**Hand-over after the visit to the state grain reserve's bagging depot**

The depot fills flour, feed and fertilizer into sacks and stacks them by hand. After several back injuries, the agency is putting a four-axis column palletizer with a bag claw out to tender, and other depots will follow. Plan for 100 a year. The lowest compliant bid wins, so aim for a middle-priced machine. The tender also asks that drives and bearings be catalogue parts which other suppliers can deliver.

**Work**
- One 50 kg sack at a time, 360 to 450 mm wide and up to 200 mm thick; 400 an hour, averaged over a pallet.
- Sacks arrive on a comb of rollers at 105 mm pitch. The gaps are 45 mm wide, 150 mm deep and open at both sides.
- Pallets stand on a conveyor with their decks 500 mm above the floor. Loads are built up to 2,200 mm above the floor.
- All pick and set-down points lie 1,050 to 2,000 mm from the turning axis, over an arc of 270 degrees.

**Site**
- Floor space for the base is 1,350 x 1,100 mm, under a clear height of 4.5 m.
- The crane and the floor allow 1,500 kg.
- Supply is 380 V three-phase with 5.4 kW for the drives, and air at 6 bar.
- Dust settles everywhere, but the hall is outside the classified explosion zones.

**Other demands**
- The depot owns other grippers, so the tool flange must be ISO 9409-1-100-6-M8.
- Neither arm nor sack may drop when power or air fails.

**Our side**
We are a steel fabrication shop. At this volume there is no money for casting patterns or moulds, and our longest milling table takes 2,440 mm in one setting.

# The design

## What a 50 kg sack asks of the arm

The claw comes to about 41 kg, so the flange carries some 91 kg. At a full reach of 2,300 mm that is 91 × 9.81 × 2.3 = 2.05 kN m. With the arm's own weight, I design column, guide and slewing ring for about 4 kN m of tilt.

At 400 sacks an hour a cycle may last 9 s. The sack only lies in the claw, so I limit its level acceleration to 2.5 m/s².

## Fold, lift and turn: the choices

| Choice | Taken | Alternative | Why it loses |
|---|---|---|---|
| Reach | Two level links, 1,200 and 1,100 mm | Horizontal slide on the carriage | From 1,050 to 2,000 mm it needs 950 mm of stroke, and its tail moves back by as much, past the column |
| Lift | Toothed belt | Ball screw 40 × 40 | It drives only the carriage; the counterweight would still need a belt or chain over a head pulley |
| Balance | Counterweight in the column | None | Arm and sack pull 2.6 kN; at 108 mm radius that is 282 N m, above the lift motor's continuous 223 |
| Turn | Pinion on a toothed slewing ring | Reducer on the axis | It would need the full 2,000 N m, and a solid shaft would block the cables' way |

Turn, elbow and wrist axes are all upright. Gravity loads none of their motors, and the sack stays level without a linkage.

## Four motors rated 5.4 kW together

The motors are 1.8, 2.0, 1.2 and 0.4 kW. The inertias are estimates.

| Axis | Needed with a sack | Available |
|---|---|---|
| Turn | 820 kg m² × 1.1 rad/s² = 900 N m | 6 N m × 192.5 × 0.9 = 1,040 N m |
| Lift | 95 kg out of balance, and 437 kg × 3.5 m/s²: 2.5 kN at a start | 2.06 kN rated, 4.2 kN peak |
| Elbow | 145 kg m² × 2.3 rad/s² = 330 N m | 4 N m × 121 × 0.8 = 390 N m |
| Wrist | 6 kg m² × 5.7 rad/s² = 34 N m | 63 N m |

**Turn.** A 35:1 planetary reducer and 18 teeth on 99 give 192.5:1. At the 2,000 N m peak the tooth load is 2,000 / 0.2475 / cos 20° = 8.6 kN, against 9.4 kN for the reducer's shaft bearings; the supplier must confirm that rating for the middle of the teeth, 52 mm below the reducer's flange. An eccentric ring of 0.5 mm throw sets the mesh to 0.1 mm, which is 0.9 mm at full reach.

**Lift.** The start takes 2.47 kN × 0.108 m = 267 N m from a worm gearbox rated 410.

**Elbow.** The cycloidal reducer is rated 784 N m, and its own main bearings carry the outer link. At its full peak of 12 N m the motor would load it with 12 × 121 × 0.8 = 1,160 N m even when it speeds the arm up, so the drive is held to 5 N m: 5 × 121 × 0.8 = 480 N m when it speeds the arm up, and 5 × 121 / 0.8 = 760 N m when it slows it down. The limit switches drop the motor's brake at once, so it may hold no more than 5 N m either, unless the reducer's supplier permits more for an emergency stop; this must still be confirmed.

**Wrist.** A strain wave set drives a shaft in a crossed roller bearing.

## A column that hides its counterweight

The column is 350 mm square with 8 mm walls. Its gross second moment is 2.13 × 10⁸ mm⁴, so 4 kN m at the top of the lift tilts it by about 0.5 mm at the wrist. The windows add a little.

I bend it from two halves. Each gets its 2,940 mm guide bar welded inside before the column is closed.

The belt pulleys have 34 teeth and a pitch diameter of 216 mm. This puts the front run behind the carriage and the rear run over the middle of the counterweight.

Two size 35 rails stand 230 mm apart, with blocks 345 mm apart in height. Each block sees about 4 / 0.345 / 2 = 5.8 kN, against 49.5 kN. The rails are 2,840 mm long and our table takes 2,440. Each rail therefore lies on two 1,440 mm pads, milled in two settings.

## Two rows that reach under the sack

Each claw has six 16 mm fingers at the rollers' 105 mm pitch, which leaves 14.5 mm to each side in a gap. The shanks stand 496 mm apart and the tips 82 mm. A 360 mm sack pushed fully to one side still lies on 71 mm of the other row.

A 50 mm cylinder, rated 990 N, pushes each claw shut on a 140 mm lever: 139 N m. The whole sack at rest on the tips of one row would ask 500 N × 0.249 m = 125 N m. At a lift start of 3.5 m/s² that would be 166, too much; but even a 360 mm sack pushed to one side puts only about two thirds of its weight on one row, some 146 mm from the shaft: 0.65 × 50 × 13.3 × 0.146 = 63 N m.

## Made without patterns or moulds

| Pieces | Material | Process |
|---|---|---|
| Base, links, carriage | S235 | Laser cut, rolled where round, welded; seats milled after welding |
| Column halves | S235 | Laser cut, bent, welded |
| Turntable | S235 | Flame cut, faced on both sides |
| Counterweight slabs | S235 | Flame cut |
| Covers, brackets | S235 | Laser cut, some bent |
| Head shaft; pinion | 42CrMo4; 16MnCr5 | Turned; hobbed and hardened |
| Wrist housing, hand post | 6061-T6 | Turned |
| Wrist shaft | C45 | Turned |
| Claws | 304 | Bar and plate, TIG welded |
| Counterweight shoes | Acetal | Cut from plate |

Seats start as thicker plate, so that there is stock to face after welding. Servos, reducers, bearings, rails, belt, pulleys and pneumatics are bought.

## Stops for turn, elbow and lift

With a sack at full reach, the arm turning at 90°/s would carry ½ × 820 × 1.57² = 1,010 J. With a fifth more for the estimated inertia, and the motor's 2,000 N m over the 8.7 degrees of crushing, a crush damper must take 1,010 × 1.2 + 300 = 1,510 J. One of 55 mm takes only 1,060, so I use 80 mm, for 1,560. The two stand on slanted faces of the stop, in line with the dog's way, and leave a swing of 161 degrees to each side. Their 28 kN bend the stop to about 140 MPa and the dog to 134, against a yield of 235. The elbow's striker meets two dampers at 136 degrees to each side. Polyurethane buffers end the lift after 45 mm of run-out. Crushed dampers are replaced. The wrist has no hard stop; its leads pass a union that turns freely.

If the power fails in mid-swing, the drives stop the arm within 2.5 m/s² before the brakes close. At 2.4 m/s and full reach the turning alone takes up these 2.5 m/s², so the drives can brake harder only as the arm slows, and the stop takes 1.31 × 2.4 / 2.5 = 1.3 s. The drives' losses, put at a quarter of 5.4 kW, then use 1,350 × 1.3 = 1,760 J, and a capacitor module in the cabinet holds 2,000. A 24 V buffer keeps brakes and controls alive for 2 s.

## Leads through a turning base

Power, signals and air enter the drum and hang in a free loop of 1.25 m. They then rise through the turntable's 200 mm bore. A swing of 161 degrees to each side twists them 129 degrees a metre; the cables are rated for 180.

An energy chain on the column's side follows the lift, and a conduit crosses the elbow. A rotary union with a slip ring carries air and signals across the wrist.

## Putting it together, and getting back in

1. The ring is screwed to the drum, then the turntable to the ring, through the hatch.
2. With the column lying down, rails and counterweight go in. It is then raised onto two dowels and bolted.
3. The turn drive, return pulley and head drive follow.
4. The inner link is hung and pinned, and the belt is clamped through the rear door and from the front.
5. Elbow, outer link, wrist and claw follow; leads and covers come last.

A 20 mm service pin holds whichever mass is up during belt work. The slewing ring is greased from two nipples in the column's rear wall.

## Against the depot's list

| Target | Verdict |
|---|---|
| 50 kg sack, 360–450 mm wide, 200 mm thick | Met: 496 mm between shanks, over 220 mm of height |
| 400 an hour | To be tested: 7.1 s planned for an 80° swing and 1 m of lift; wider swings take longer. Missed over the whole arc: 190° more each way, at 60°/s with the sack and 90°/s without, adds 5.3 s, and 12.4 s makes about 290 an hour. With a tenth of the 9 s kept in hand, 1 s is left, enough for 35° more: can pick and pallet stand within 115° of each other? |
| Roller comb | Met: 16 mm fingers in 45 mm gaps, open tips 112 mm below the sack in 150 mm of depth |
| Pallet deck at 500 mm | Met: open tips reach down to about 354 mm |
| Loads to 2,200 mm | Met: sack's underside rises to 2,626 mm |
| 1,050–2,000 mm | Met: 940–2,300 mm low down, where the elbow is kept within 132°; from 885 mm higher up |
| 270° arc | Met: 322° at any one reach, and 292° common to all from 1,050 to 2,000 mm with the elbow bent one way |
| Floor space, height | Met: 1,200 × 980 mm on 1,350 × 1,100; 4,058 mm under 4,500 |
| 1,500 kg | 1,250 kg estimated; to be weighed |
| 380 V, 5.4 kW, 6 bar | Met for voltage and air. To be tested: the cycle under a cap on the draw. 5.4 kW is the motors' rated output, and with losses they would take more if all worked at full load together; the controller therefore holds their joint draw to 5.4 kW, which may lengthen the cycle |
| Tool flange | Met: six M8 on a 100 mm circle, with a 63 mm pilot and an 8 mm dowel; the rotary union stands on the claw, so another gripper that needs air must carry it on a 76 mm post of its own, and for a wide gripper without that post the union's torque arm, which hangs 68 mm below the flange, must come off |
| No drop without power or air | For the arm at rest there are brakes on all four servos. Only the lift's works against gravity: with a sack it must hold 95 × 9.81 × 0.108 / 30 = 3.4 N m, and the motor's supplier must still confirm its rating. Missed for the sack: a valve that keeps its position and a check valve on each cylinder hold it only while the trapped air lasts, and how long that is must be tested. Each closed claw needs a spring latch that the opening air draws before the claw moves, since a rod lock finds no room on the 18 mm of rod left bare when the claw is open; the latch's shape and place have still to be worked out, and whether it draws freely under a sack must be tried. To be tested: a failure in mid-swing, where the brakes alone may stop the arm hard enough to slide the sack off lengthwise, so that the drives stop it first on stored power |
| Dust | To be tested: slewing ring, rail blocks, elbow reducer, wrist bearing and the bearings of the return pulley and the claw shafts are sealed, but belt and ring gear run open |
| Catalogue parts | Met for motors, reducers and bearings; missed for the turn pinion and the shafts of lift and wrist, which are made to drawing; would the agency accept these three? |
| Price | Not costed; quotes for the bought parts and our shop hours, both at 100 a year, are needed before a bid |

The trade-offs, and what must still change:

- One belt carries the arm, with no catch if it breaks. It is rated 11 kN against 3.5 at a start: 266 kg × (9.81 + 3.5) m/s². A brake on the carriage must grip the rails when the belt breaks; it has to be sized for the fall of 266 kg. Only between the guide blocks is there room for it, and the link covers the carriage plate there, so its fixing must still be settled.
- A sack falls at least 112 mm at each release, and about 310 mm where the opening fingers must clear a 200 mm thick sack already laid beside it. Do the depot's sacks stand that without bursting or sliding out of the layer? The agency must be asked, and full sacks dropped to find out; if they don't, the fingers must draw out level instead of swinging down. Onto a pallet standing on the floor a sack would fall over 300 mm.
- With a sack at full reach, turning is held to about 60°/s.
- Belt, ring gear and arm run open, so the machine works inside a fence whose gate is in the stop circuit.

Rail brake and claw latches are not in the model that follows yet, and they hold up its release.

design.py (build123d, millimetres) builds the pieces and their assembly, and ends with product, the parts list, where each made piece names the folder of its shop programs. Its other words: bodies: what moves as one, the first standing still; joins: how the copies of a body hold; joints: a tree, each at 0 in the pose drawn; loops: pins that close a linkage; couples: gears, screws, belts and cables; cables: drawn only; order: each copy with the way it comes from, and how far; show: about six seconds of the product at work; stands: false if it is held, hung or bolted down; mounted: what a wall, door or bench holds; carries: the load of its use; yearly: how many are made in a year; spec: the ratings, loads, sizes and flows of such a product; turn: leaves its place by turning; drives: what moves each axis; tools: tool points with their payload; tolerances: datums, sizes and fits that matter, by piece. Part 1 of 5:

FILE: design.py
"""Four-axis column palletizer with a bag claw: turn, lift, elbow and wrist."""

import math
from functools import cache

from build123d import *


def sin(degrees):
    return math.sin(math.radians(degrees))


def cos(degrees):
    return math.cos(math.radians(degrees))


def polar(radius, angle):
    return radius * cos(angle), radius * sin(angle)


def bolt_circle(d, count, first=0):
    return [polar(d / 2, first + k * 360 / count) for k in range(count)]


def corners(x, y):
    return [(x, y), (-x, y), (-x, -y), (x, -y)]


def row(pitch, count):
    return [(k - (count - 1) / 2) * pitch for k in range(count)]


INNER_LINK, OUTER_LINK = 1200, 1100
BASE_ANGLE, ELBOW_ANGLE, WRIST_ANGLE = 33, 48, 10
TURN_RANGE, ELBOW_RANGE, WRIST_RANGE = 161, 135, 360  # to each side
LIFT_DOWN, LIFT_UP = 95, 2065

# Metric screws: pitch, clearance hole, and the socket head's diameter, key and counterbore
PITCH = {3: 0.5, 4: 0.7, 5: 0.8, 6: 1, 8: 1.25, 10: 1.5, 12: 1.75, 14: 2, 16: 2}
CORE = {3: 2.5, 4: 3.3, 5: 4.2, 6: 5, 8: 6.8, 10: 8.5, 12: 10.2, 14: 12, 16: 14}
KEYWAY_DEPTH = {5: 2.3, 6: 2.8, 8: 3.3, 10: 3.3}  # in the hub, by the key's width; DIN 6885
CLEAR = {3: 3.4, 4: 4.5, 5: 5.5, 6: 6.6, 8: 9, 10: 11, 12: 13.5, 16: 17.5}
HEAD = {3: 5.5, 4: 7, 5: 8.5, 6: 10, 8: 13, 10: 16, 12: 18, 16: 24}
KEY = {3: 2.5, 4: 3, 5: 4, 6: 5, 8: 6, 10: 8, 12: 10, 14: 12, 16: 14}
COUNTERBORE, SUNK = {5: 10, 10: 18, 12: 20}, {10: 11, 12: 12.5}
THREAD_DEPTH = 22  # of blind holes
LEAD_IN = 0.5
EDGE_BREAK, RIM_CHAMFER = 0.4, 1  # every cut edge that a hand meets is broken so far, or tumbled; the rims of the turntable and the drum's top are chamfered
PILOT_PLAY, WIDE_PLAY = 0.03, 0.08  # comes off every spigot; the wider one where a coupling or the eccentric takes it up
BEARING_PRESS = 0.02  # comes off the seats of outer rings
CABLE_HOLE = 50  # takes a grommet
P_CLIP, P_CLIP_REACH = (15, 2.8, 2), 10  # rubber-lined clips: width, wall and legs; from the bundle to the screw
THICK_PLATE, FACED = 25, 22  # seats are faced down from this plate
GAUGE_HOLE, GAUGE_MARK = 8, (4, 4)  # a gauge pinned in a pair of these holes sets a joint's zero: through, and blind at the wrist

# Base
FLOOR_L, FLOOR_W, FLOOR_T, FLOOR_WINDOW = 1200, 980, 15, (880, 680)
FOOT_L, FOOT_W, FOOT_T, FOOT_HOLE = 1020, 820, 15, 640
FOOT_TOP = FLOOR_T + FOOT_T
ANCHOR_D = 18
PAD_L, PAD_W, PAD_T = 100, 60, 20
ANCHOR_PADS = corners(305, 450)
ANCHOR_HOLES = ANCHOR_PADS + [(x, y) for x in (-555, 555) for y in row(250, 3)]  # those at the ends
LEVELLING_HOLES = corners(550, 450)
DRUM_D, DRUM_T, DRUM_TOP, DRUM_SEAM = 790, 8, 722, 90
DRUM_H = DRUM_TOP - FACED - FOOT_TOP
DRUM_BORE = 392  # the turntable's screws are tightened through it, from the hatch
GUSSET_T, GUSSET_ANGLE = 15, 39
GUSSET_OUTLINE = [(0, 0), (230, 0), (230, 110), (115, 210), (115, 320), (35, 400), (0, 400)]
DUCT_WALL, DUCT_R, DUCT_PLAY, COVER_T, FRAME_T = 6, 12, 0.05, 2, 6
HATCH_ANGLE, HATCH_Z, HATCH_OUT = -109, 187, 402
HATCH_DUCT, HATCH_SIZE = (350, 250, 66), (470, 295)
HATCH_HOLES = [(x, y) for x in (-210, 210) for y in row(115, 3)]
INLET_ANGLE, INLET_Z, INLET_OUT = 0, 260, 430
INLET_DUCT, INLET_SIZE = (250, 150, 75), (270, 170)
SOCKETS, SOCKET_CUT = [(-70, 0), (70, 0)], (35, 82)  # heavy-duty connectors, size 16B
SOCKET_HOLES = [(x + u, y + v) for x, y in SOCKETS for u, v in corners(16, 51.5)]
AIR_INLET, EARTH_POINT, LUG_PALM, LUG_REACH, LUG_TUBE, LOCK_WASHER_T = (0, 25), (0, -35), 1.7, 18, 5.5, 1.6
DRUM_BRACKET, DRUM_BRACKET_Z, DRUM_CLIP_Z = (172, 50, 8), 450, (-12, 12)  # it stands out from the wall over the inlet, and the leads are clamped to it
LOOP_RISE, LOOP_DROP, LOOP_R, LOOP_Z = 325, 235, 100, 165  # the leads rise and drop at these radii, and hang in a loop of 1.25 m up to the turntable
BUNDLES = (25, 22)  # their clips: power leads; signal leads and hose

# Turn: slewing ring 503 x 342 x 56 with outer teeth, and its pinion
RING_H, RING_WIDTH, RING_BORE, RING_SPLIT, RING_GAP = 56, 44.5, 342, 414, 1.5
RING_SPIGOT, TABLE_SPIGOT = RING_SPLIT + RING_GAP - 0.1, RING_BORE - 0.1  # they centre both rings
RING_CIRCLE = 455
RING_HOLES, TABLE_RING_HOLES = bolt_circle(RING_CIRCLE, 20), bolt_circle(368, 24, 7.5)
KEY_HOLE, KEY_HOLES = 22, [polar(RING_CIRCLE / 2, angle) for angle in (85, 117)]  # as the column turns, a key reaches each screw of the outer ring through one of these
TURN_GAUGE = polar(365, 110)
RING_PORT_Z, RING_PORT, RING_FITTING_L = 32, (8, 1, 5.5), 20  # the ring's grease ports: height; thread, pitch and length
GREASE_Y, GREASE_Z, GREASE_NIPPLE, GREASE_SOCKET = (-50, 50), 915, (12, 1, 8), 14  # a tube leads from each to a nipple in the column's rear wall
MODULE, RING_TEETH, PINION_TEETH, BACKLASH = 5, 99, 18, 0.05  # on each gear: the eccentric sets the mesh to 0.1 at the ring's high spot
DRIVE_AT = (0, -MODULE * (RING_TEETH + PINION_TEETH) / 2)
PINION_ANGLE = 90 - RING_TEETH / PINION_TEETH * ((BASE_ANGLE + 90 + 180 / RING_TEETH) % (360 / RING_TEETH))
PINION_FACE, PINION_L, PINION_HUB, PINION_BORE, PINION_RECESS = 44, 64, 70, 40, (50, 16)
PINION_KEY = (12, 3.3)  # DIN 6885
TABLE_D, TABLE_PLATE = 820, 28  # both sides are faced, parallel, from this plate
TABLE_BORE, TABLE_HOLES, TIE_HOLE = 200, corners(92, 92), 6.6  # these holes hold it down to be faced, and two then carry the cable angle
CABLE_ANGLE, CABLE_ANGLE_X, CABLE_ANGLE_CLIPS = (40, 5, 220), 66, (20, 22)  # legs, wall and length; the bundles lie so far to each side, and so high
TABLE_Z = DRUM_TOP + RING_H
TABLE_TOP = TABLE_Z + FACED
PLANETARY_RATIO, PLANETARY_PILOT, PLANETARY_FLANGE, PLANETARY_BLOCK, PLANETARY_H, PLANETARY_SHOULDER = 35, 130, 142, 55, 142, 10
PLANETARY_HOLES = bolt_circle(165, 4, 45)
ECCENTRIC_D, ECCENTRIC_THROW, ECCENTRIC_H, ECCENTRIC_NOTCH = 142, 0.5, 28, (8, 4)  # the reducer's pilot sits in it
ECCENTRIC_AT = (ECCENTRIC_THROW, DRIVE_AT[1])
STOP_SIDE, STOP_H, STOP_RADIUS, STOP_ANGLE, STOP_SLANT, STOP_BUFFER_Z = 35, 48, 372, 136, 14, 26
TURN_BUFFER = (36, 80, 8, 14)  # diameter, height, and the stud's thread and length; it is met at 162 degrees and crushed at 171
DOG_D, DOG_L = 40, 46
DOG_AT = polar(368, STOP_ANGLE - 180)
TURN_SWITCHES, SWITCH_GAP = [polar(STOP_RADIUS, STOP_ANGLE - 180 + s * 16) for s in (-1, 1)], 2  # each comes over the stop at one end of the range

# Column
COLUMN, COLUMN_WALL, COLUMN_R, COLUMN_L = 350, 8, 20, 3000
HALF = COLUMN / 2
COLUMN_TOP = TABLE_TOP + COLUMN_L
HEAD_T, HEAD_FRONT, HEAD_NEAR, HEAD_SLOT = 20, (-220, -250), -125, (-12, 80)
TUBE_Z = TABLE_TOP + FACED
TUBE_L = COLUMN_TOP - HEAD_T - TUBE_Z
FLANGE_FRONT, FLANGE_HALF, FLANGE_NOTCH = -225, 275, (152, 216)
COLUMN_BOLTS = [(x, s * y) for x, y in ((-200, 190), (-195, 250), (-110, 250), (110, 250), (215, 250), (250, 80)) for s in (-1, 1)]
COLUMN_DOWELS, COLUMN_DOWEL_D = [(-200, 0), (250, 0)], 12
COLUMN_DOWEL_SLOT = (14, 12.1)  # the rear dowel places the column's foot, and the front one clocks it in this slot
RIB_OUTLINE, RIB_T, RIB_AT = [(0, 0), (85, 0), (85, 15), (15, 100), (0, 100)], 10, 140
LUG_Z, LUG_PAD, LUG_T, LUG_H, LUG_OUT, LUG_HOLE = 2940, (110, 115, 10), 15, 70, 28, 26
PLACARD_Z, PLACARD_SIZE, PLACARD_BORDER = 1605, (240, 330), 12
PLACARD_HOLES = corners(PLACARD_SIZE[0] / 2 - 10, PLACARD_SIZE[1] / 2 - 10)
DOOR_Z, DOOR_SIZE, DOOR_WINDOW, WINDOW_R = (1185, 2285), (190, 460), (130, 400), 12
DOOR_HOLES = [(x, y) for x in (-82, 82) for y in row(210, 3)]
TOP_DOOR_Z, TOP_DOOR_SIZE, TOP_DOOR_WINDOW, TOP_DOOR_HOLES = 3630, (210, 260), (150, 200), corners(90, 115)
TURN_CABLE, BOX_CABLE, FAR_CABLE = (95, 880), (60, 870), (80, 875)  # holes in the near, rear and far wall, all below the counterweight's travel
RISER_DUCT, RISER_DUCT_Z, RISER_DUCT_HOLES = (1300, 40, 60), (1580, 3110), row(400, 4)  # two lengths of trunking on the far wall
IDLER_WINDOW = (112, 245)

# Lift guide: profile rails and flanged blocks, size 35
RAIL_Y, RAIL_W, RAIL_H, RAIL_L, RAIL_Z, RAIL_PITCH = 115, 34, 29, 2840, 860, 80
RAIL_HOLES = [(x, 0) for x in row(RAIL_PITCH, 36)]
RAIL_PAD_L, RAIL_PAD_W, RAIL_PAD_H, RAIL_SEAT = 1440, 50, 25, 20  # two pads to a rail, welded end to end and milled in line on the column
RAIL_PAD_HOLES = [(x, 0) for x in row(RAIL_PITCH, RAIL_PAD_L // RAIL_PITCH)]
BLOCK_H, BLOCK_L, BLOCK_W, BLOCK_Z, BLOCK_HOLES = 48, 112, 100, (1148, 1493), corners(31, 41)
RUN_OUT, LIFT_BUFFER = 45, (50, 50, 10, 18)  # the lift brakes over this way past each end of its range, and then a buffer gives 35
BUFFER_ROOM = RUN_OUT + LIFT_BUFFER[1]
STRIKER, POST_BAR = (30, 50, 12), 40  # the carriage meets each buffer with a striker, and a post carries each lower one
BLOCK_SEAT = (RAIL_Y - BLOCK_W / 2 - 0.1, 1)  # its shoulder and its depth in the carriage
CARRIAGE_BACK = -HALF - RAIL_SEAT - BLOCK_H + BLOCK_SEAT[1]
CARRIAGE_T, CARRIAGE_W, CARRIAGE_Z, CARRIAGE_TOP = 20, 340, 1090, 1550
CARRIAGE_FRONT, CARRIAGE_MID = CARRIAGE_BACK - CARRIAGE_T, (CARRIAGE_Z + CARRIAGE_TOP) / 2
BUFFER_X, SWITCH_X = CARRIAGE_BACK + 1 - LIFT_BUFFER[0] / 2, CARRIAGE_BACK - CARRIAGE_T / 2
CARRIAGE_HOLES = [(z - CARRIAGE_MID + u, y + v) for z in BLOCK_Z for y in (-RAIL_Y, RAIL_Y) for u, v in BLOCK_HOLES]
LIFT_STOP_Z = CARRIAGE_TOP + LIFT_UP + BUFFER_ROOM
LIFT_STOP = (90, LIFT_BUFFER[0], COLUMN_TOP - HEAD_T - LIFT_STOP_Z)
BRIDGE_X, BRIDGE_L, BRIDGE_W, BRIDGE_FOOT, BRIDGE_T, BRIDGE_R, BRIDGE_WINDOW = -315, 170, 300, 55, 6, 8, (120, 45)
BRIDGE_H = CARRIAGE_Z - LIFT_DOWN - BUFFER_ROOM - TABLE_TOP
BRIDGE_HOLES = [(x, s * (BRIDGE_W / 2 + 32)) for x in (-10, 55) for s in (-1, 1)]
BRIDGE_NOTCH, BRIDGE_CORNER = (20, 84), (45, 40)  # they clear the return pulley and follow the turntable's rim
SWITCH_Z = (CARRIAGE_Z - LIFT_DOWN - 2, CARRIAGE_TOP + LIFT_UP + 2)  # the switches trip where the run-out begins
SWITCH_PLATE, SWITCH_HOLES, SWITCH_SLOT = (175, 36, 5), [(-110, 0), (-140, 0)], 16
CLIP_X, CLIP_Z, CLIP_AXIS, CLIP_SCREW, CLIP_T = -67, [2275 + z for z in row(450, 6)], 4.8, 11.5, 1.8  # P-clips on the far wall

# Service pin: with the weight on its rests it pins the carriage to the front wall, and with the carriage on its buffers the weight to the far wall
LOCK_PIN, LOCK_BLOCK, LOCK_BORE, LOCK_HOLE = (20, 100, 30, 5), (40, 40, 36), 20.5, 22  # clevis pin ISO 2341: diameter, length and head; the holes in the blocks, and all others
LOCK_Z, LOCK_FRONT, LOCK_FAR, LOCK_STOWED = BLOCK_Z[0] + LIFT_UP + RUN_OUT, 50, 25, (-20, 1200)  # it is kept in a third block on the far wall

# Lift drive: AT20 belt, 50 wide, over two pulleys of 34 teeth
BELT_PITCH, BELT_W, BELT_LAND, BELT_BACK, BELT_TOOTH = 20, 50, 106.8, 110, (14.6, 10, 5)
PULLEY_TEETH, PULLEY_W, PULLEY_FLANGE, PULLEY_BORE, PULLEY_HUB = 34, 66, 219, 35, 22
PULLEY_R = PULLEY_TEETH * BELT_PITCH / (2 * math.pi)
PULLEY_X, BELT_SPAN = CARRIAGE_BACK + BELT_BACK, 2960
WORM_RATIO, WORM_Y, WORM_FOOT, WORM_OFFSET, WORM_FLANGE, WORM_HUB, WORM_BORE = 30, 110, 103, 90, 130, 140, 35  # size 90 worm gearbox
WORM_HOLES, WORM_FOOT_T = corners(70, 50), 12
HEAD_Z = COLUMN_TOP + WORM_FOOT
IDLER_Z = HEAD_Z - BELT_SPAN
STAND_Y, STAND_T, STAND_R, STAND_BORE, STAND_FOOT, STAND_HOLES = -80, 20, 85, 50, (65, 15), [(-70, -50), (70, -50)]
STAND_UNIT, STAND_BOLTS, STAND_RING = (161, 90, 15, 34), [(-65, 0), (65, 0)], (46.1, 1.5, 44.4)  # oval flanged bearing UCFL207: length, width, flange and hub; its inner ring's diameter and ends
HEAD_SHAFT_ENDS = (STAND_Y - 46, WORM_Y + WORM_HUB / 2 - 1)
HEAD_COLLAR, HEAD_FILLET = 45, 2
PULLEY_KEY_Y = -4
PULLEY_KEY, WORM_KEY = (10, 8, 70, 5), (10, 8, 90, 5)  # width, height, length, depth in the shaft; DIN 6885
IDLER_BEARING, IDLER_COLLAR, IDLER_SPACER = (25, 52, 15), 31, 5  # bearings 6205
IDLER_GAP = PULLEY_W + 2 * IDLER_SPACER
CHEEK_T, CHEEK_R, CHEEK_H, CHEEK_FLANGE, CHEEK_WEB, CHEEK_SLOT = 6, 8, 170, 46, 76, (25, 9)
CHEEK_HOLES = [(32, -50), (32, 50)]
CHEEK_LUG, DRAW_REACH = (40, 28, 12), 26  # a screw draws each cheek down to tension the belt
DRAW_HOLES = [(-HALF - CHEEK_T - DRAW_REACH, s * (IDLER_GAP / 2 + CHEEK_HOLES[0][0])) for s in (-1, 1)]
WASHER_T = 1.6  # ISO 7089, M6 and M8
CLAMP_SIZE, CLAMP_Z, CLAMP_Y = (160, 90, 20), IDLER_Z + 29 * BELT_PITCH, (-35, 35)  # AT20 clamp plate, screwed from the front above the link
CLAMP_HOLES, CLAMP_LAND = [(x, y) for x in row(40, 4) for y in CLAMP_Y], CLAMP_SIZE[2] + BELT_BACK - BELT_LAND
CARRIAGE_TAB = CLAMP_Z + CLAMP_SIZE[0] / 2 + 4

# Counterweight: two slabs on a web, centred on the belt. When it stands on its rests, both ends of the belt lie open in the rear door
SLAB_H, SLAB_W, SLAB_T, WEB_W, WEB_T, WEB_THREAD = 480, 260, 80, 120, 40, 25
WEIGHT_X, WEIGHT_Z = -20, 3306
END_CLAMP_L, END_CLAMP_Z = 280, IDLER_Z + 120 * BELT_PITCH  # seven teeth of each end
BACK_PLATE, BACK_PLATE_X, BACK_PLATE_HOLES = (130, CLAMP_SIZE[1], 12), (-75, 75), [(x, y) for x in row(45, 3) for y in CLAMP_Y]  # one for each end
END_CLAMP_SCREWS = [(0, y) for y in CLAMP_Y]
END_CLAMP_HOLES = END_CLAMP_SCREWS + [(end + x, y) for end in BACK_PLATE_X for x, y in BACK_PLATE_HOLES]
WEB_X, WEB_BOLTS = PULLEY_X + BELT_LAND - CLAMP_SIZE[2] - WEB_T / 2, row(195, 2)
TIE_HOLES = [(END_CLAMP_Z - WEIGHT_Z + z, WEB_X - WEIGHT_X) for z in WEB_BOLTS]
SLAB_LOCK = (LOCK_Z - WEIGHT_Z - LIFT_DOWN - RUN_OUT, LOCK_FAR - WEIGHT_X)
INSIDE = HALF - COLUMN_WALL
GUIDE_BAR, GUIDE_BAR_Z, GUIDE_BAR_L = 20, 830, 2940  # cold-drawn square bar, on the near and the far wall
SHOE_T, SHOE_W, SHOE_PLAY, SHOE_HOLE, SHOE_WASHER_T, SHOE_X = 20, 64, (0.5, 1.5), CLEAR[12], 2.5, (-17, 17)  # the wide holes let each shoe be set to its bar
SHOE_HOLES = [(x, (WEB_W + SLAB_T) / 2) for x in SHOE_X]
REST_W, REST_L, REST_OFFSET, REST_BUFFER, REST_HOLES = 40, 80, 62, 57, (45, 85)
REST_H = WEIGHT_Z - SLAB_H / 2 - LIFT_UP - BUFFER_ROOM - TABLE_TOP

# Inner link and elbow
LINK_Z, LINK_H, LINK_R, LINK_T = 1245, 200, 135, 6
LINK_TOP, LINK_IN = LINK_Z + LINK_H, LINK_R - LINK_T
LINK_L = INNER_LINK + CARRIAGE_FRONT
SEAT_L, REDUCER_SEAT_L, MOTOR_SEAT_T, MOTOR_SEAT_PLATE = 165, 195, 18, 20  # the seats of motor and reducer reach this far back from the elbow
LINK_RIBS, LINK_RIB_WINDOW = (-560, -INNER_LINK + SEAT_L + 40), (170, 110)
ELBOW_GAUGE = 40  # from the gap between the links to the gauge hole in each far side
BRACE_T, UPPER_BRACE, LOWER_BRACE = 8, (85, CARRIAGE_TOP - STRIKER[2] - LINK_TOP), (95, 125)
CYCLO_RATIO, CYCLO_FLANGE, CYCLO_PILOT, CYCLO_OUTPUT, CYCLO_SPIGOT = 121, (222, 16), 190, 160, 80  # size 80 cycloidal reducer
CYCLO_HOLES, HUB_HOLES = bolt_circle(204, 16), bolt_circle(130, 12, 15)
COUPLING_D, COUPLING_HUB, COUPLING_GAP, COUPLING_Z, JAW = 55, 30, 18, 97, (14, 11, 16)  # jaw coupling, size 24; a jaw's inner radius, half angle and height
ELBOW_STRIKER, ELBOW_STRIKER_X, ELBOW_POCKET = (50, 50, 30), -140, (60, 50.2, 5)  # it is keyed into a pocket of the hub plate
ELBOW_STRIKER_SCREWS = [(-13, 0), (13, 0)]
ELBOW_BUFFER, ELBOW_BUFFER_RADII = (22, 30, 6, 10), (126, 152)  # it meets two dampers 1 degree past each end of the range; they take 590 J, and the loaded arm brings 380 with the motor at its peak
ELBOW_STOP_ANGLE, ELBOW_STOP_FACE = 180 - ELBOW_RANGE - 1, ELBOW_STRIKER[1] / 2 + ELBOW_BUFFER[1]
ELBOW_STOP_X, ELBOW_STOP_W, ELBOW_STOP_T, ELBOW_DOWEL_D = (113, REDUCER_SEAT_L - 2), 150, 25, 16
ELBOW_STOP_SCREWS, ELBOW_STOP_DOWELS, ELBOW_STOP_THREAD = [(137, -14), (137, 14)], [(175, -35), (175, 35)], 13
HOOD_L, HOOD_W, HOOD_H, HOOD_T, HOOD_R, HOOD_GLAND, HOOD_HOLES = 60, 60, 90, 3, 6, 32, [(-10, 0), (10, 0)]
INNER_HOOD = (-955, -48)

# Energy chain on the far side: it stands in a trough, and its moving end rides on an arm of the inner link
CHAIN_R, CHAIN_Y, CHAIN_Z = 100, 315, 2400
CHAIN_END, CHAIN_INSIDE, CHAIN_END_HOLES, CHAIN_END_THREAD = (35, 77, 60), (25, 57), [(y, z) for y in (-33.5, 33.5) for z in (12, 48)], 16
TROUGH_X, TROUGH_Z, TROUGH_L, TROUGH_T, TROUGH_FLANGE, TROUGH_LIP = CHAIN_R + CHAIN_END[0] / 2, CHAIN_Z - 20, 1300, 3, 36, 45
TROUGH_HOLES = [(TROUGH_X + 22, TROUGH_L / 2 + z) for z in row(400, 4)]
CHAIN_ARM_T, CHAIN_ARM_R, CHAIN_ARM_X, CHAIN_ARM_W, CHAIN_ARM_START, CHAIN_ARM_RISE = 6, 8, -440, 100, 35, 75
CHAIN_ARM_HOLES, SADDLE = [(x, y) for y in (55, 105) for x in (-30, 30)], (44, 26, 18, 20, 2)  # the saddle's width, height, foot, length and thickness

# Outer link
ARM_Z, ARM_H, ARM_T, ARM_SKIN, ARM_TAPER, ARM_SLOPE = 1096, 122, 5, 5, 4, 2.6
ARM_TOP, ARM_IN = ARM_Z + ARM_H, LINK_R - ARM_T
HUB_L, ARM_HATCH, ARM_COVER = 175, 170, 210
ARM_COVER_HOLES = bolt_circle(192, 6)
ARM_RIB = 560
OUTER_HOOD, TRUNKING_FROM, TRUNKING_SIZE, VALVE_AT = (-140, -10), (-185, -10), (460, 45, 32), (-750, 0)  # along the top skin
TRUNKING_SCREWS = row(200, 3)
TRUNKING_SLOT = 10  # all trunking has a slotted floor, so that it can grow on its screws
TRUNKING_HOLES = [(TRUNKING_FROM[0] - TRUNKING_SIZE[0] / 2 + x, TRUNKING_FROM[1]) for x in TRUNKING_SCREWS]
VALVE_HOLES = [(-25, 26), (25, 26), (0, -26)]

# Wrist
WRIST_D, WRIST_Z, WRIST_H, WRIST_WALL, WRIST_DECK, WRIST_RECESS = 180, 1088, 94, 7, 12, 4
WRIST_TOP, WRIST_RELIEF = WRIST_Z + WRIST_H, (104, 0.5)  # the gear housing bears outside this relief
ARM_LEG = OUTER_LINK * cos(ARM_TAPER) - math.sqrt((WRIST_D / 2) ** 2 - (ARM_IN - OUTER_LINK * sin(ARM_TAPER)) ** 2)
HOUSING_D, HOUSING_Z, HOUSING_COLLAR, HOUSING_BORE = 135, 980, (165, 8), 68
HOUSING_H = WRIST_TOP - WRIST_DECK - HOUSING_Z
HOUSING_HOLES, HOUSING_THREADS = bolt_circle(118, 8, 22.5), {4: 12, 5: 14, 6: 16}
WAVE_RATIO, SPLINE_D, SPLINE_W, SPLINE_SEAT, CUP_DEPTH, CUP_BOSS = 80, 85, 10, 18, 22, (40, 20, 5)  # strain wave set, size 25
SPLINE_HOLES, CUP_HOLES = bolt_circle(75, 12, 15), bolt_circle(30, 8, 22.5)
SPLINE_Z = HOUSING_Z + HOUSING_H - SPLINE_SEAT
CUP_RING_T, CUP_SCREW, CUP_THREAD, SHAFT_NECK, GENERATOR_WASHER = 3, 6, 14, 46, (22, 3)
ROLLER_BEARING, SEAL = (55, 120, 15), (50, 72, 8)
ROLLER_SEAL, WRIST_NIPPLE = (82, 91, 1.2), (6, 1, 5.5)  # the bearing has a lip seal on each side, and is greased through its outer ring
ROLLER_OUTER_HOLES, ROLLER_INNER_HOLES = bolt_circle(105, 8, 22.5), bolt_circle(65, 8, 22.5)
TOOL_D, TOOL_T, TOOL_PILOT, TOOL_HOLES, TOOL_DOWEL = 125, 15, (63, 6), bolt_circle(100, 6, 30), (50, 0)  # ISO 9409-1-100-6-M8
TOOL_SHOULDER, TOOL_DOWEL_D, TOOL_SUNK = (78, 3), 8, 11.5
TOOL_Z = HOUSING_Z - TOOL_SHOULDER[1] - TOOL_T

# Rotary union with a slip ring: it stands on the claw's deck round the post, and takes air and signals across the wrist
UNION_D, UNION_H, UNION_SLEEVE, UNION_COLLAR, UNION_LIP = 126, 84, 92, (110, 28), (100, 4)
UNION_PORT_Z, UNION_PORT_ANGLES, UNION_BOX, UNION_BOX_ANGLE, UNION_PIN = 50, (-25, -45), (20, 26, 12), 30, (8, 12)  # on its fixed ring
TORQUE_ARM, TORQUE_ARM_X, TORQUE_ARM_SCREWS = (150, 30, 4), 65, (24, 50)  # a fork on a flat of the wrist housing holds that ring by its pin; the screws' heights on the housing
TORQUE_ARM_TOP, WRIST_BUNDLE = 64, 15

# Servos: frame, pilot, bolt circle, screw, body length, cap length, shaft diameter, shaft length, key width
TURN_SERVO = (110, 95, 130, 8, 220, 54, 19, 55, 6)
LIFT_SERVO = (130, 110, 145, 8, 210, 55, 22, 57, 6)
ELBOW_SERVO = (110, 95, 130, 8, 140, 45, 19, 55, 6)
WRIST_SERVO = (80, 70, 90, 6, 132, 42, 14, 29, 5)
SERVO_FLANGE, SOCKET_D, SOCKET_H, PLUG_OUTLET = 12, 23, 14, (42, 0, 38)

# Claw
POST_D, POST_H, POST_FLANGE, POST_SPIGOT, POST_HOLES = 76, 110, 14, (40, 6), bolt_circle(58, 6)
DECK_L, DECK_W, DECK_T, DECK_NOTCH, DECK_WINDOW, DECK_WINDOWS = 440, 700, 12, (120, 110), (90, 190), corners(130, 130)
DECK_Z = TOOL_Z - POST_H - DECK_T
SHAFT_Y, SHAFT_D, SHAFT_L, PILLOW_X, PILLOW_H, PILLOW_BOLTS, PILLOW_FOOT = 290, 25, 450, 205, 32, 90, 10
SHAFT_Z = DECK_Z - PILLOW_H
PILLOW_HOLES = [(x, y + s * PILLOW_BOLTS / 2) for x, y in corners(PILLOW_X, SHAFT_Y) for s in (-1, 1)]
CLAW_HUB, CLAW_BORE, CLAW_T, CLAW_ARM_X, CLAW_ARM_W, CLAW_ARM_L = 45, SHAFT_D + 0.2, 12, 180, 28, 205
BAR_L, BAR_H, BAR_T, BAR_Z = 555, 20, 12, (-90, -190)
FINGER_D, FINGER_X, FINGER_TOP, FINGER_SHANK, FINGER_R, FINGER_BEND, FINGER_TIP, FINGER_CHAMFER = 16, row(105, 6), -35, 185, 35, 90, 180, 3
STROKE, LEVER_RISE, LEVER_X, LEVER_EYE, BUSH = 100, 140, 35, 32, (12, 14, 12, 20)
CLAW_SWING = 2 * math.degrees(math.atan(STROKE / 2 / LEVER_RISE))
TRUNNION_PIN = (12, 16, 10, 16, 18, 8, 6)  # shoulder screw ISO 7379: its shoulder's diameter and length, its thread and length, its head and key
TRUNNION_X = LEVER_X + CLAW_T + 1.5 - TRUNNION_PIN[1]  # each head stands 0.5 off its bush
TRUNNION_BOSS = 16  # each shoulder seats on such a boss of the cylinder's front cap
CYLINDER_REACH, CYLINDER_L, CYLINDER_PORTS = 125, STROKE + 90, (0, -STROKE - 72)  # from the trunnions: to the rod eye when drawn in, to the end cap, to the ports
BARREL_D, REED_Z, REED_SIZE, REED_BAND = 56, (-36, -36 - STROKE), (8, 7, 26), (8, 0.6)  # switches for the closed and the open claw
ANCHOR_Y = SHAFT_Y - STROKE / 2 - CYLINDER_REACH
ROD_D, ROD_THREAD, ROD_NUT, EYE_SHANK = 20, (16, 1.5, 52, 84), 8, (64, 28)  # thread: size, pitch, start and end; shank: length and thread
ANCHOR_SIZE, ANCHOR_SLOT, ANCHOR_SCREWS = (60, 40, 110), (21, 37), [(-18, 0), (18, 0)]
ANCHOR_PIN = (16, 40, 12, 18, 24, 11, 8)  # shoulder screw ISO 7379
ANCHOR_PIN_Z = SHAFT_Z + LEVER_RISE - DECK_Z - DECK_T
OUTLET, OUTLET_Z, PILOT_Z = 23.5, 15.5, 38  # the mouths of elbows, tees and check valves
DECK_BUNDLE, DECK_CLIPS = 10, corners(UNION_COLLAR[0] / 2 - 1 + OUTLET_Z, 150)  # each holds a hose and a lead, in line with a tee of the union

# Junction box on the turntable, and its signal board
BOX_X, BOX_SIZE, BOX_WALL, BOX_HOLES, BOX_OPENING, BOX_GROMMET = 335, (110, 300, 66), 3, corners(25, 110), (BOX_CABLE[0], 42), 40
BOARD_SIZE, BOARD_T, BOARD_Z, BOARD_HOLES = (80, 156), 1.6, 10, [(x, y) for x in (-35, 35) for y in row(48, 4)]
TERMINALS = {"J1": (24, 50), "J2": (24, 20), "J3": (24, 3), "J4": (24, -53), "J5": (24, -14), "J6": (24, -31)}  # cabinet, both lift switches, valve and claw, both turn switches
BOX_LEAD_D = {"J1": 8, "J2": 5, "J3": 5, "J4": 6, "J5": 5, "J6": 5}
BOX_LEAD_AT, GROMMET_SKIN = {"J1": (8, 6), "J2": (-4, -8), "J3": (4, -8), "J4": (-8, 6), "J5": (-11, -2), "J6": (11, -2)}, 0.8  # where each lead passes the skin of the box's grommet

X, Y, Z = Vector(1, 0, 0), Vector(0, 1, 0), Vector(0, 0, 1)
UP = (Align.CENTER, Align.CENTER, Align.MIN)
DOWN = (Align.CENTER, Align.CENTER, Align.MAX)


def on(origin, x, z):
    """The place at origin whose own x and z point the given ways."""
    return Plane(origin, x_dir=x, z_dir=z).location


def at_height(points, z):
    return Locations(*[(x, y, z) for x, y in points])


def half_section(*points):
    """The (radius, z) outline of a round piece."""
    with BuildSketch(Plane.XZ) as section:
        Polygon(*points, align=None)
    return section.sketch


def rims(part, *spots):
    """The circular edges about z at the given (diameter, z)."""
    circles = part.edges().filter_by(GeomType.CIRCLE)
    return [e for e in circles for d, z in spots if abs(2 * e.radius - d) < 0.01 and (e.arc_center - Vector(0, 0, z)).length < 0.01]


def drilled_depth(d, depth):
    return depth + round(3 * PITCH[d])


def tapped_hole(d, depth):
    """A blind thread, with its core hole three pitches deeper."""
    Cylinder(d / 2, depth, align=DOWN, mode=Mode.SUBTRACT)
    Cylinder(CORE[d] / 2, drilled_depth(d, depth), align=DOWN, mode=Mode.SUBTRACT)


def gear_outline(teeth):
    """Involute teeth of 20 degrees, one of them on x."""
    pitch = MODULE * teeth / 2
    base, root, tip = pitch * cos(20), pitch - 1.25 * MODULE, pitch + MODULE

    def half_angle(radius):
        roll = math.acos(min(base / radius, 1))
        return math.degrees((math.pi * MODULE / 2 - BACKLASH) / (2 * pitch) + math.tan(math.radians(20)) - math.radians(20) - math.tan(roll) + roll)

    def root_half_angle(radius):
        """The hob's corner, slightly rounded, cuts the flank under the base circle."""
        run, corner = math.sqrt(radius ** 2 - root ** 2), math.pi * MODULE / 4 - 1.25 * MODULE * math.tan(math.radians(20)) + BACKLASH / 2 - 0.2
        return 180 / teeth - math.degrees(math.atan(run / root) - (run - corner) / pitch)

    start, foot = (base, root_half_angle(root)) if root < base else (root, half_angle(root))
    radii = [start + (tip - start) * (k / 5) ** 1.5 for k in range(6)]
    with BuildSketch() as outline:
        with BuildLine():
            for k in range(teeth):
                middle, step = k * 360 / teeth, 360 / teeth
                for side in (-1, 1):
                    Spline(*[polar(r, middle + side * half_angle(r)) for r in radii])
                    if root < base:
                        Spline(*[polar(r, middle + side * root_half_angle(r)) for r in (root, root + 0.2, root + 0.8, root + 2)], polar(base, middle + side * half_angle(base)))
                ThreePointArc(polar(tip, middle - half_angle(tip)), polar(tip, middle), polar(tip, middle + half_angle(tip)))
                ThreePointArc(polar(root, middle + foot), polar(root, middle + step / 2), polar(root, middle + step - foot))
        make_face()
    return outline.sketch


def bent_section(plane, points, thickness, radius):
    """A strip of even thickness, to the left of a line of square bends."""
    ways = [(Vector(b) - Vector(a)).normalized() for a, b in zip(points, points[1:])]
    lefts = [Z.cross(way) * thickness for way in ways]
    shifts = [lefts[0], *(a + b for a, b in zip(lefts, lefts[1:])), lefts[-1]]
    others = [Vector(p) + s for p, s in zip(points, shifts)]
    with BuildSketch(plane) as section:
        Polygon(*points, *[(p.X, p.Y) for p in reversed(others)], align=None)
        for k, (a, b) in enumerate(zip(ways, ways[1:]), 1):
            inside, outside = (others[k], points[k]) if a.cross(b).Z > 0 else (points[k], others[k])
            fillet(section.vertices().sort_by_distance(inside)[0], radius)
            fillet(section.vertices().sort_by_distance(outside)[0], radius + thickness)
    return section.sketch


# Base

def make_floor_plate():
    with BuildPart() as plate:
        with BuildSketch():
            RectangleRounded(FLOOR_L, FLOOR_W, 20)
            RectangleRounded(*FLOOR_WINDOW, 40, mode=Mode.SUBTRACT)
        extrude(amount=FLOOR_T)
        with Locations(*ANCHOR_HOLES):
            Hole(ANCHOR_D / 2)
        with Locations(*LEVELLING_HOLES):
            Hole(16 / 2)
    return plate.part


def make_foot_plate():
    with BuildPart() as plate:
        with BuildSketch():
            RectangleRounded(FOOT_L, FOOT_W, 10)
        extrude(amount=FOOT_T)
        Hole(FOOT_HOLE / 2)
    return plate.part


def make_anchor_pad():
    with BuildPart() as pad:
        with BuildSketch():
            RectangleRounded(PAD_L, PAD_W, 5)
        extrude(amount=PAD_T)
        Hole(ANCHOR_D / 2)
    return pad.part


def drum_openings():
    """Middle angle from the seam, half angle, middle height and height of the openings for both ducts."""
    return [(angle - DRUM_SEAM, math.degrees(math.asin((duct[0] / 2 + DUCT_PLAY) / (DRUM_D / 2 - DRUM_T))), z - FOOT_TOP, duct[1] + 2 * DUCT_PLAY)
            for angle, z, duct in ((HATCH_ANGLE, HATCH_Z, HATCH_DUCT), (INLET_ANGLE, INLET_Z, INLET_DUCT))]


def make_drum():
    with BuildPart() as drum:
        Cylinder(DRUM_D / 2, DRUM_H, align=UP)
        Hole(DRUM_D / 2 - DRUM_T)
        for angle, half, z, height in drum_openings():
            with BuildSketch(Plane.XY.offset(z)):
                Polygon((0, 0), polar(DRUM_D, angle - half), polar(DRUM_D, angle + half), align=None)
            extrude(amount=height / 2, both=True, mode=Mode.SUBTRACT)
    return drum.part


def make_drum_top():
    with BuildPart() as top:
        Cylinder(DRUM_D / 2, FACED, align=UP)
        Cylinder(RING_SPIGOT / 2, THICK_PLATE, align=UP)
        chamfer(top.edges().group_by(Axis.Z)[-1], LEAD_IN)
        chamfer(rims(top, (DRUM_D, FACED)), RIM_CHAMFER)
        Hole(DRUM_BORE / 2)
        with Locations(*RING_HOLES):
            Hole(12 / 2)
        with Locations(TURN_GAUGE):
            Hole(GAUGE_HOLE / 2)
    return top.part


def make_base_gusset():
    with BuildPart() as gusset:
        with BuildSketch() as outline:
            Polygon(*GUSSET_OUTLINE, align=None)
            fillet([v for v in outline.vertices() if v.X > 0 and v.Y > 0], 20)
        extrude(amount=GUSSET_T)
    return gusset.part


def duct(width, height, length):
    with BuildPart() as tube:
        with BuildSketch():
            RectangleRounded(width, height, DUCT_R)
            RectangleRounded(width - 2 * DUCT_WALL, height - 2 * DUCT_WALL, DUCT_R - DUCT_WALL, mode=Mode.SUBTRACT)
        extrude(amount=length)
    return tube.part


def make_hatch_duct():
    return duct(*HATCH_DUCT)


def make_inlet_duct():
    return duct(*INLET_DUCT)


def make_hatch_frame():
    with BuildPart() as frame:
        with BuildSketch():
            RectangleRounded(*HATCH_SIZE, 6)
            RectangleRounded(HATCH_DUCT[0] - 2 * DUCT_WALL, HATCH_DUCT[1] - 2 * DUCT_WALL, 6, mode=Mode.SUBTRACT)
        extrude(amount=FRAME_T)
        with Locations(*HATCH_HOLES):
            Hole(6 / 2)
    return frame.part


def make_hatch_cover():
    with BuildPart() as cover:
        with BuildSketch():
            RectangleRounded(*HATCH_SIZE, 6)
        extrude(amount=COVER_T)
        with Locations(*HATCH_HOLES):
            Hole(CLEAR[6] / 2)
    return cover.part


def make_inlet_plate():
    with BuildPart() as plate:
        with BuildSketch():
            RectangleRounded(*INLET_SIZE, 6)
            with Locations(*SOCKETS):
                RectangleRounded(*SOCKET_CUT, 3, mode=Mode.SUBTRACT)
        extrude(amount=FRAME_T)
        for d, spots in ((4, SOCKET_HOLES), (16, [AIR_INLET]), (6, [EARTH_POINT])):
            with Locations(*spots):
                Hole(d / 2)
    return plate.part


def clip_screw(bundle):
    """How far a clip's screw stands from the middle of its bundle."""
    return bundle / 2 + P_CLIP_REACH


def clip_axis(bundle):
    """How high a clip carries the middle of its bundle."""
    return bundle / 2 + P_CLIP[1] + 0.1


def drum_bracket_holes():
    return [(LOOP_DROP + clip_screw(bundle) - DRUM_D / 2 + DRUM_T, z) for bundle, z in zip(BUNDLES, DRUM_CLIP_Z)]


def make_drum_bracket():
    """Its end at the origin is welded to the drum."""
    with BuildPart() as bracket:
        Box(*DRUM_BRACKET, align=(Align.MAX, Align.CENTER, Align.MIN))
        fillet(bracket.edges().filter_by(Axis.Z).group_by(Axis.X)[0], 10)
        with Locations(*drum_bracket_holes()):
            Hole(6 / 2)
    return bracket.part


def turn_buffer_seats():
    """One on each slanted face of the turn stop; they point along the dog's way."""
    return [on((s * STOP_SIDE / 2, 0, STOP_BUFFER_Z), Z, Vector(s * cos(STOP_SLANT), sin(STOP_SLANT), 0)) for s in (-1, 1)]


def make_turn_stop():
    """Its y points to the turning axis."""
    half = STOP_SIDE / 2
    lean = half * math.tan(math.radians(STOP_SLANT))
    with BuildPart() as stop:
        with BuildSketch():
            Polygon((-half - lean, -half), (half + lean, -half), (half - lean, half), (lean - half, half), align=None)
        extrude(amount=STOP_H)
        with Locations(*turn_buffer_seats()):
            tapped_hole(TURN_BUFFER[2], TURN_BUFFER[3] + 1)
    return stop.part


# Turntable and column

def table_threads():
    """The tapped holes of the turntable, by thread."""
    return {16: COLUMN_BOLTS, 12: TABLE_RING_HOLES,
            10: [(DRIVE_AT[0] + x, DRIVE_AT[1] + y) for x, y in PLANETARY_HOLES] + [(BRIDGE_X + x, y) for x, y in BRIDGE_HOLES],
            8: TABLE_HOLES, 6: [(BOX_X + x, y) for x, y in BOX_HOLES]}


def make_turntable():
    with BuildPart() as table:
        Cylinder(TABLE_D / 2, FACED, align=UP)
        Cylinder(TABLE_SPIGOT / 2, THICK_PLATE - FACED, align=DOWN)
        chamfer(table.edges().group_by(Axis.Z)[0], LEAD_IN)
        Hole(TABLE_BORE / 2)
        chamfer(rims(table, (TABLE_D, 0), (TABLE_D, FACED), (TABLE_BORE, FACED - THICK_PLATE), (TABLE_BORE, FACED)), RIM_CHAMFER)
        with at_height([ECCENTRIC_AT], FACED):
            CounterSinkHole(ECCENTRIC_D / 2, ECCENTRIC_D / 2 + LEAD_IN, counter_sink_angle=90)
        with Locations(on((*ECCENTRIC_AT, FACED / 2), X, Y)):  # a set screw from the rim locks the eccentric
            Cylinder(10 / 2, ECCENTRIC_D, align=DOWN, mode=Mode.SUBTRACT)
        for d, spots in (*table_threads().items(), (12, TURN_SWITCHES), (KEY_HOLE, KEY_HOLES), (GAUGE_HOLE, [TURN_GAUGE]), (COLUMN_DOWEL_D, COLUMN_DOWELS)):
            with Locations(*spots):
                Hole(d / 2)
    return table.part


def cable_angle_holes():
    """Those for its own screws, and those for the clips of both bundles."""
    side, height = CABLE_ANGLE_CLIPS
    return [(x - CABLE_ANGLE_X, y) for x, y in TABLE_HOLES if x > 0], [(0, s * (side + clip_screw(bundle)), height) for s, bundle in zip((-1, 1), BUNDLES)]


def make_cable_angle():
    """Bridges the turntable's bore, and clamps the turning end of the leads."""
    (leg, wall, length), (screws, clips) = CABLE_ANGLE, cable_angle_holes()
    with BuildPart() as angle:
        with BuildSketch(Plane.XZ):
            Polygon((0, 0), (leg, 0), (leg, wall), (wall, wall), (wall, leg), (0, leg), align=None)
        extrude(amount=length / 2, both=True)
        with Locations(*screws):
            Hole(CLEAR[8] / 2)
        with Locations(*[on(spot, Y, X) for spot in clips]):
            Hole(6 / 2, wall)
    return angle.part


def make_eccentric():
    """A hook spanner turns it from below the turntable, and moves the pinion into mesh."""
    (width, depth), outside = ECCENTRIC_NOTCH, ECCENTRIC_D - WIDE_PLAY
    with BuildPart() as ring:
        Cylinder(outside / 2, ECCENTRIC_H, align=UP)
        chamfer(ring.edges().filter_by(GeomType.CIRCLE), LEAD_IN)
        with Locations((-ECCENTRIC_THROW, 0, ECCENTRIC_H)):
            CounterSinkHole(PLANETARY_PILOT / 2, PLANETARY_PILOT / 2 + LEAD_IN, counter_sink_angle=90)
        with PolarLocations(0, 2, angular_range=180):
            Box(ECCENTRIC_D, width, depth, align=UP, mode=Mode.SUBTRACT)
    return ring.part


def make_stop_dog():
    with BuildPart() as dog:
        Cylinder(DOG_D / 2, DOG_L, align=UP)
    return dog.part


def make_pinion():
    recess, depth = PINION_RECESS
    with BuildPart() as pinion:
        extrude(gear_outline(PINION_TEETH), amount=PINION_FACE, dir=Z)
        Cylinder(PINION_HUB / 2, PINION_L, align=UP)
        Cylinder(recess / 2, depth, align=UP, mode=Mode.SUBTRACT)
        Hole(PINION_BORE / 2)
        chamfer(rims(pinion, (PINION_BORE, PINION_L), (PINION_HUB, PINION_L)), 1)
        Box(PINION_BORE / 2 + PINION_KEY[1], PINION_KEY[0], PINION_L, align=(Align.MIN, Align.CENTER, Align.MIN), mode=Mode.SUBTRACT)
    return pinion.part


def make_end_washer():
    """Holds the pinion on its shaft, and the head shaft in the worm wheel."""
    with BuildPart() as washer:
        Cylinder(48 / 2, 5, align=UP)
        Hole(CLEAR[10] / 2)
    return washer.part


def make_column_foot():
    inside = COLUMN - 2 * COLUMN_WALL
    with BuildPart() as foot:
        with BuildSketch() as outline:
            with Locations(((FLANGE_FRONT + FLANGE_HALF) / 2, 0)):
                Rectangle(FLANGE_HALF - FLANGE_FRONT, 2 * FLANGE_HALF)
            with Locations((0, -FLANGE_NOTCH[1])):  # room for the turn drive
                Rectangle(FLANGE_NOTCH[0], FLANGE_HALF, align=(Align.CENTER, Align.MAX), mode=Mode.SUBTRACT)
            fillet(outline.vertices(), 12)
            RectangleRounded(inside, inside, COLUMN_R - COLUMN_WALL, mode=Mode.SUBTRACT)  # the counterweight goes in here
            with Locations(COLUMN_DOWELS[0]):
                SlotOverall(*COLUMN_DOWEL_SLOT, mode=Mode.SUBTRACT)
        extrude(amount=FACED)
        with Locations(*COLUMN_BOLTS):
            Hole(CLEAR[16] / 2)
        with Locations(COLUMN_DOWELS[1]):
            Hole(COLUMN_DOWEL_D / 2)
        with Locations(*DRAW_HOLES):
            Hole(10 / 2)
        with Locations(*KEY_HOLES):
            Hole(KEY_HOLE / 2)
    return foot.part


def column_walls():
    """Each wall's plane, seen from outside, with its tapped holes by thread and its cable holes."""
    def wall(out):
        return Plane(out * HALF - Z * TUBE_Z, x_dir=Z.cross(out), z_dir=out)

    return {
        "front": (wall(-X), {8: [(s * (IDLER_GAP / 2 + y), IDLER_Z + z) for y, z in CHEEK_HOLES for s in (-1, 1)]}, []),
        "near": (wall(-Y), {4: [(x, PLACARD_Z + z) for x, z in PLACARD_HOLES]}, [TURN_CABLE]),
        "rear": (wall(X), {5: [(y, middle + z) for middle in DOOR_Z for y, z in DOOR_HOLES] + [(y, TOP_DOOR_Z + z) for y, z in TOP_DOOR_HOLES],
                           GREASE_NIPPLE[0]: [(y, GREASE_Z) for y in GREASE_Y]}, [BOX_CABLE]),
        "far": (wall(Y), {4: [(-FAR_CABLE[0], middle + z) for middle in RISER_DUCT_Z for z in RISER_DUCT_HOLES], 5: [(CLIP_SCREW - CLIP_X, z) for z in CLIP_Z],
                          6: [(-x, z) for x, _ in SWITCH_HOLES for z in SWITCH_Z] + [(-x, TROUGH_Z + z) for x, z in TROUGH_HOLES]}, [(-FAR_CABLE[0], FAR_CABLE[1])]),
    }

def lock_seats():
    """Where the service pin passes the front and the far wall."""
    return [on((-HALF, LOCK_FRONT, LOCK_Z), Y, -X), on((LOCK_FAR, HALF, LOCK_Z), X, Y)]


def column_line(side):
    """The outside of the near (-1) or far (1) half of the column, from seam to seam."""
    return [(side * HALF, 0), (side * HALF, side * HALF), (-side * HALF, side * HALF), (-side * HALF, 0)]


def column_half(side):
    """The halves are welded along the middle of the front and the rear, and ground flush."""
    walls = column_walls()
    with BuildPart() as half:
        extrude(bent_section(Plane.XY, column_line(side), COLUMN_WALL, COLUMN_R - COLUMN_WALL), amount=TUBE_L, dir=Z)
        for wall, size, z in (*[("rear", DOOR_WINDOW, z) for z in DOOR_Z], ("rear", TOP_DOOR_WINDOW, TOP_DOOR_Z), ("front", (IDLER_WINDOW[0], 2 * IDLER_WINDOW[1]), TUBE_Z)):
            with BuildSketch(walls[wall][0]):
                with Locations((0, z)):
                    RectangleRounded(*size, WINDOW_R)
            extrude(amount=-COLUMN_WALL, mode=Mode.SUBTRACT)
        with Locations(*[on((WEIGHT_X - side * REST_OFFSET, side * HALF, TABLE_TOP + z - TUBE_Z), X, side * Y) for z in REST_HOLES]):
            Hole(CLEAR[8] / 2, COLUMN_WALL)
        with Locations(*[Pos(0, 0, -TUBE_Z) * seat for seat in lock_seats()]):
            Hole(LOCK_HOLE / 2, COLUMN_WALL)
        for plane, threads, cable_holes in walls.values():
            with BuildSketch(plane):
                for d, spots in (*threads.items(), (CABLE_HOLE, cable_holes)):
                    if spots:
                        with Locations(*spots):
                            Circle(d / 2)
            extrude(amount=-COLUMN_WALL, mode=Mode.SUBTRACT)
    return half.part


def make_near_column_half():
    return column_half(-1)


def make_far_column_half():
    return column_half(1)


def make_guide_bar():
    with BuildPart() as bar:
        Box(GUIDE_BAR, GUIDE_BAR, GUIDE_BAR_L, align=UP)
    return bar.part


def make_lock_block():
    with BuildPart() as block:
        Box(*LOCK_BLOCK, align=UP)
        Hole(LOCK_BORE / 2)
    return block.part


def make_column_gusset():
    with BuildPart() as gusset:
        with BuildSketch():
            Polygon(*RIB_OUTLINE, align=None)
        extrude(amount=RIB_T)
    return gusset.part


def head_threads():
    return {12: [(PULLEY_X + x, WORM_Y + y) for x, y in WORM_HOLES], 10: [(PULLEY_X + x, STAND_Y + STAND_T + y) for x, y in STAND_HOLES]}


def make_head_plate():
    with BuildPart() as plate:
        with BuildSketch() as outline:
            near, far = HEAD_FRONT
            Polygon((HALF, -HALF), (HALF, HALF), (far, HALF), (far, 0), (near, 0), (near, HEAD_NEAR), (-HALF, HEAD_NEAR), (-HALF, -HALF), align=None)
            with Locations((HEAD_SLOT[0], 0)):  # both runs of the belt pass here
                Rectangle(COLUMN, HEAD_SLOT[1], align=(Align.MAX, Align.CENTER), mode=Mode.SUBTRACT)
            fillet([v for v in outline.vertices() if abs(v.Y) == HALF], COLUMN_R)
            fillet([v for v in outline.vertices() if abs(v.Y) < HALF - 2 * COLUMN_R], 6)
        extrude(amount=HEAD_T)
        for d, spots in head_threads().items():
            with Locations(*spots):
                Hole(d / 2)
    return plate.part


def make_rail_pad():
    with BuildPart() as pad:
        with BuildSketch(Plane.YZ):  # the rail lies against the shoulder
            Polygon((-RAIL_PAD_W / 2, 0), (RAIL_PAD_W / 2, 0), (RAIL_PAD_W / 2, RAIL_PAD_H), (RAIL_W / 2, RAIL_PAD_H), (RAIL_W / 2, RAIL_SEAT), (-RAIL_PAD_W / 2, RAIL_SEAT), align=None)
        extrude(amount=RAIL_PAD_L / 2, both=True)
        with Locations(*RAIL_PAD_HOLES):
            Hole(8 / 2)
    return pad.part


def make_lift_stop():
    """Welded under the head plate; its buffer hangs at the origin."""
    length, width, height = LIFT_STOP
    with BuildPart() as stop:
        with Locations(((length - width) / 2, 0)):
            Box(length, width, height, align=UP)
        with Locations(on((0, 0, 0), X, -Z)):
            tapped_hole(LIFT_BUFFER[2], THREAD_DEPTH)
    return stop.part


def make_buffer_post():
    with BuildPart() as post:
        Cylinder(POST_BAR / 2, BRIDGE_H - BRIDGE_T, align=UP)
        with Locations((0, 0, BRIDGE_H - BRIDGE_T)):
            tapped_hole(LIFT_BUFFER[2], THREAD_DEPTH)
    return post.part


def make_lifting_pad():
    with BuildPart() as pad:
        with BuildSketch():
            RectangleRounded(*LUG_PAD[:2], 8)
        extrude(amount=LUG_PAD[2])
    return pad.part


def make_lifting_lug():
    with BuildPart() as lug:
        with BuildSketch():
            Rectangle(LUG_OUT, LUG_H, align=(Align.MIN, Align.CENTER))
            with Locations((LUG_OUT, 0)):
                Circle(LUG_H / 2)
                Circle(LUG_HOLE / 2, mode=Mode.SUBTRACT)
            Rectangle(LUG_H, LUG_H, align=(Align.MAX, Align.CENTER), mode=Mode.SUBTRACT)
        extrude(amount=LUG_T)
    return lug.part


def make_placard():
    with BuildPart() as placard:
        with BuildSketch():
            RectangleRounded(*PLACARD_SIZE, 4)
        extrude(amount=COVER_T)
        with Locations(*PLACARD_HOLES):
            Hole(CLEAR[4] / 2)
    return placard.part


def make_placard_frame():
    with BuildPart() as frame:
        with BuildSketch():
            RectangleRounded(*PLACARD_SIZE, 4)
            RectangleRounded(*[side - 2 * PLACARD_BORDER for side in PLACARD_SIZE], 14, mode=Mode.SUBTRACT)
        extrude(amount=COVER_T)
        with Locations(*PLACARD_HOLES):
            Hole(CLEAR[4] / 2)
    return frame.part


def wall_cover(size, holes):
    with BuildPart() as cover:
        with BuildSketch():
            RectangleRounded(*size, 6)
        extrude(amount=COVER_T)
        with Locations(*holes):
            Hole(CLEAR[5] / 2)
    return cover.part


def make_column_cover():
    return wall_cover(DOOR_SIZE, DOOR_HOLES)


def make_top_cover():
    return wall_cover(TOP_DOOR_SIZE, TOP_DOOR_HOLES)


def hat_line(width, height, foot, thickness):
    """The underside of a hat section, from one foot to the other."""
    inside, top = width / 2 - thickness, height - thickness
    return [(-width / 2 - foot, 0), (-inside, 0), (-inside, top), (inside, top), (inside, 0), (width / 2 + foot, 0)]


def make_buffer_bridge():
    with BuildPart() as bridge:
        extrude(bent_section(Plane.YZ, hat_line(BRIDGE_W, BRIDGE_H, BRIDGE_FOOT, BRIDGE_T), BRIDGE_T, BRIDGE_R), amount=BRIDGE_L / 2, both=True)
        with BuildSketch(Plane.XZ):
            with Locations((0, BRIDGE_H / 2)):
                RectangleRounded(*BRIDGE_WINDOW, 10)
        extrude(amount=BRIDGE_W, both=True, mode=Mode.SUBTRACT)
        with BuildSketch():
            with Locations((BRIDGE_L / 2, 0)):
                RectangleRounded(2 * BRIDGE_NOTCH[0], BRIDGE_NOTCH[1], 8)
            x, y = -BRIDGE_L / 2, BRIDGE_W / 2 + BRIDGE_FOOT
            Polygon((x, y), (x, y - BRIDGE_CORNER[1]), (x + BRIDGE_CORNER[0], y), align=None)
            mirror(about=Plane.XZ)
        extrude(amount=BRIDGE_H, mode=Mode.SUBTRACT)
        with Locations(*BRIDGE_HOLES):
            Hole(CLEAR[10] / 2)
        with Locations(*[(BUFFER_X - BRIDGE_X, y) for y in (-RAIL_Y, RAIL_Y)]):
            Hole(CLEAR[LIFT_BUFFER[2]] / 2)
    return bridge.part


def make_switch_plate():
    length, width, thickness = SWITCH_PLATE
    with BuildPart() as plate:
        with BuildSketch():
            with Locations(((SWITCH_X + SWITCH_HOLES[0][0]) / 2, 0)):
                RectangleRounded(length, width, 6)
            with Locations(*SWITCH_HOLES):
                SlotOverall(SWITCH_SLOT, CLEAR[6], rotation=90, mode=Mode.SUBTRACT)
        extrude(amount=thickness)
        with Locations((SWITCH_X, 0)):
            Hole(12 / 2)
    return plate.part


def trough_line():
    """From the lip, which guides the chain's outer side, along the web that it leans on, to the flange on the far wall."""
    outer = CHAIN_Y + CHAIN_END[1] / 2 + 5
    return [(TROUGH_X - TROUGH_LIP, outer), (TROUGH_X, outer), (TROUGH_X, HALF), (TROUGH_X + TROUGH_FLANGE, HALF)]
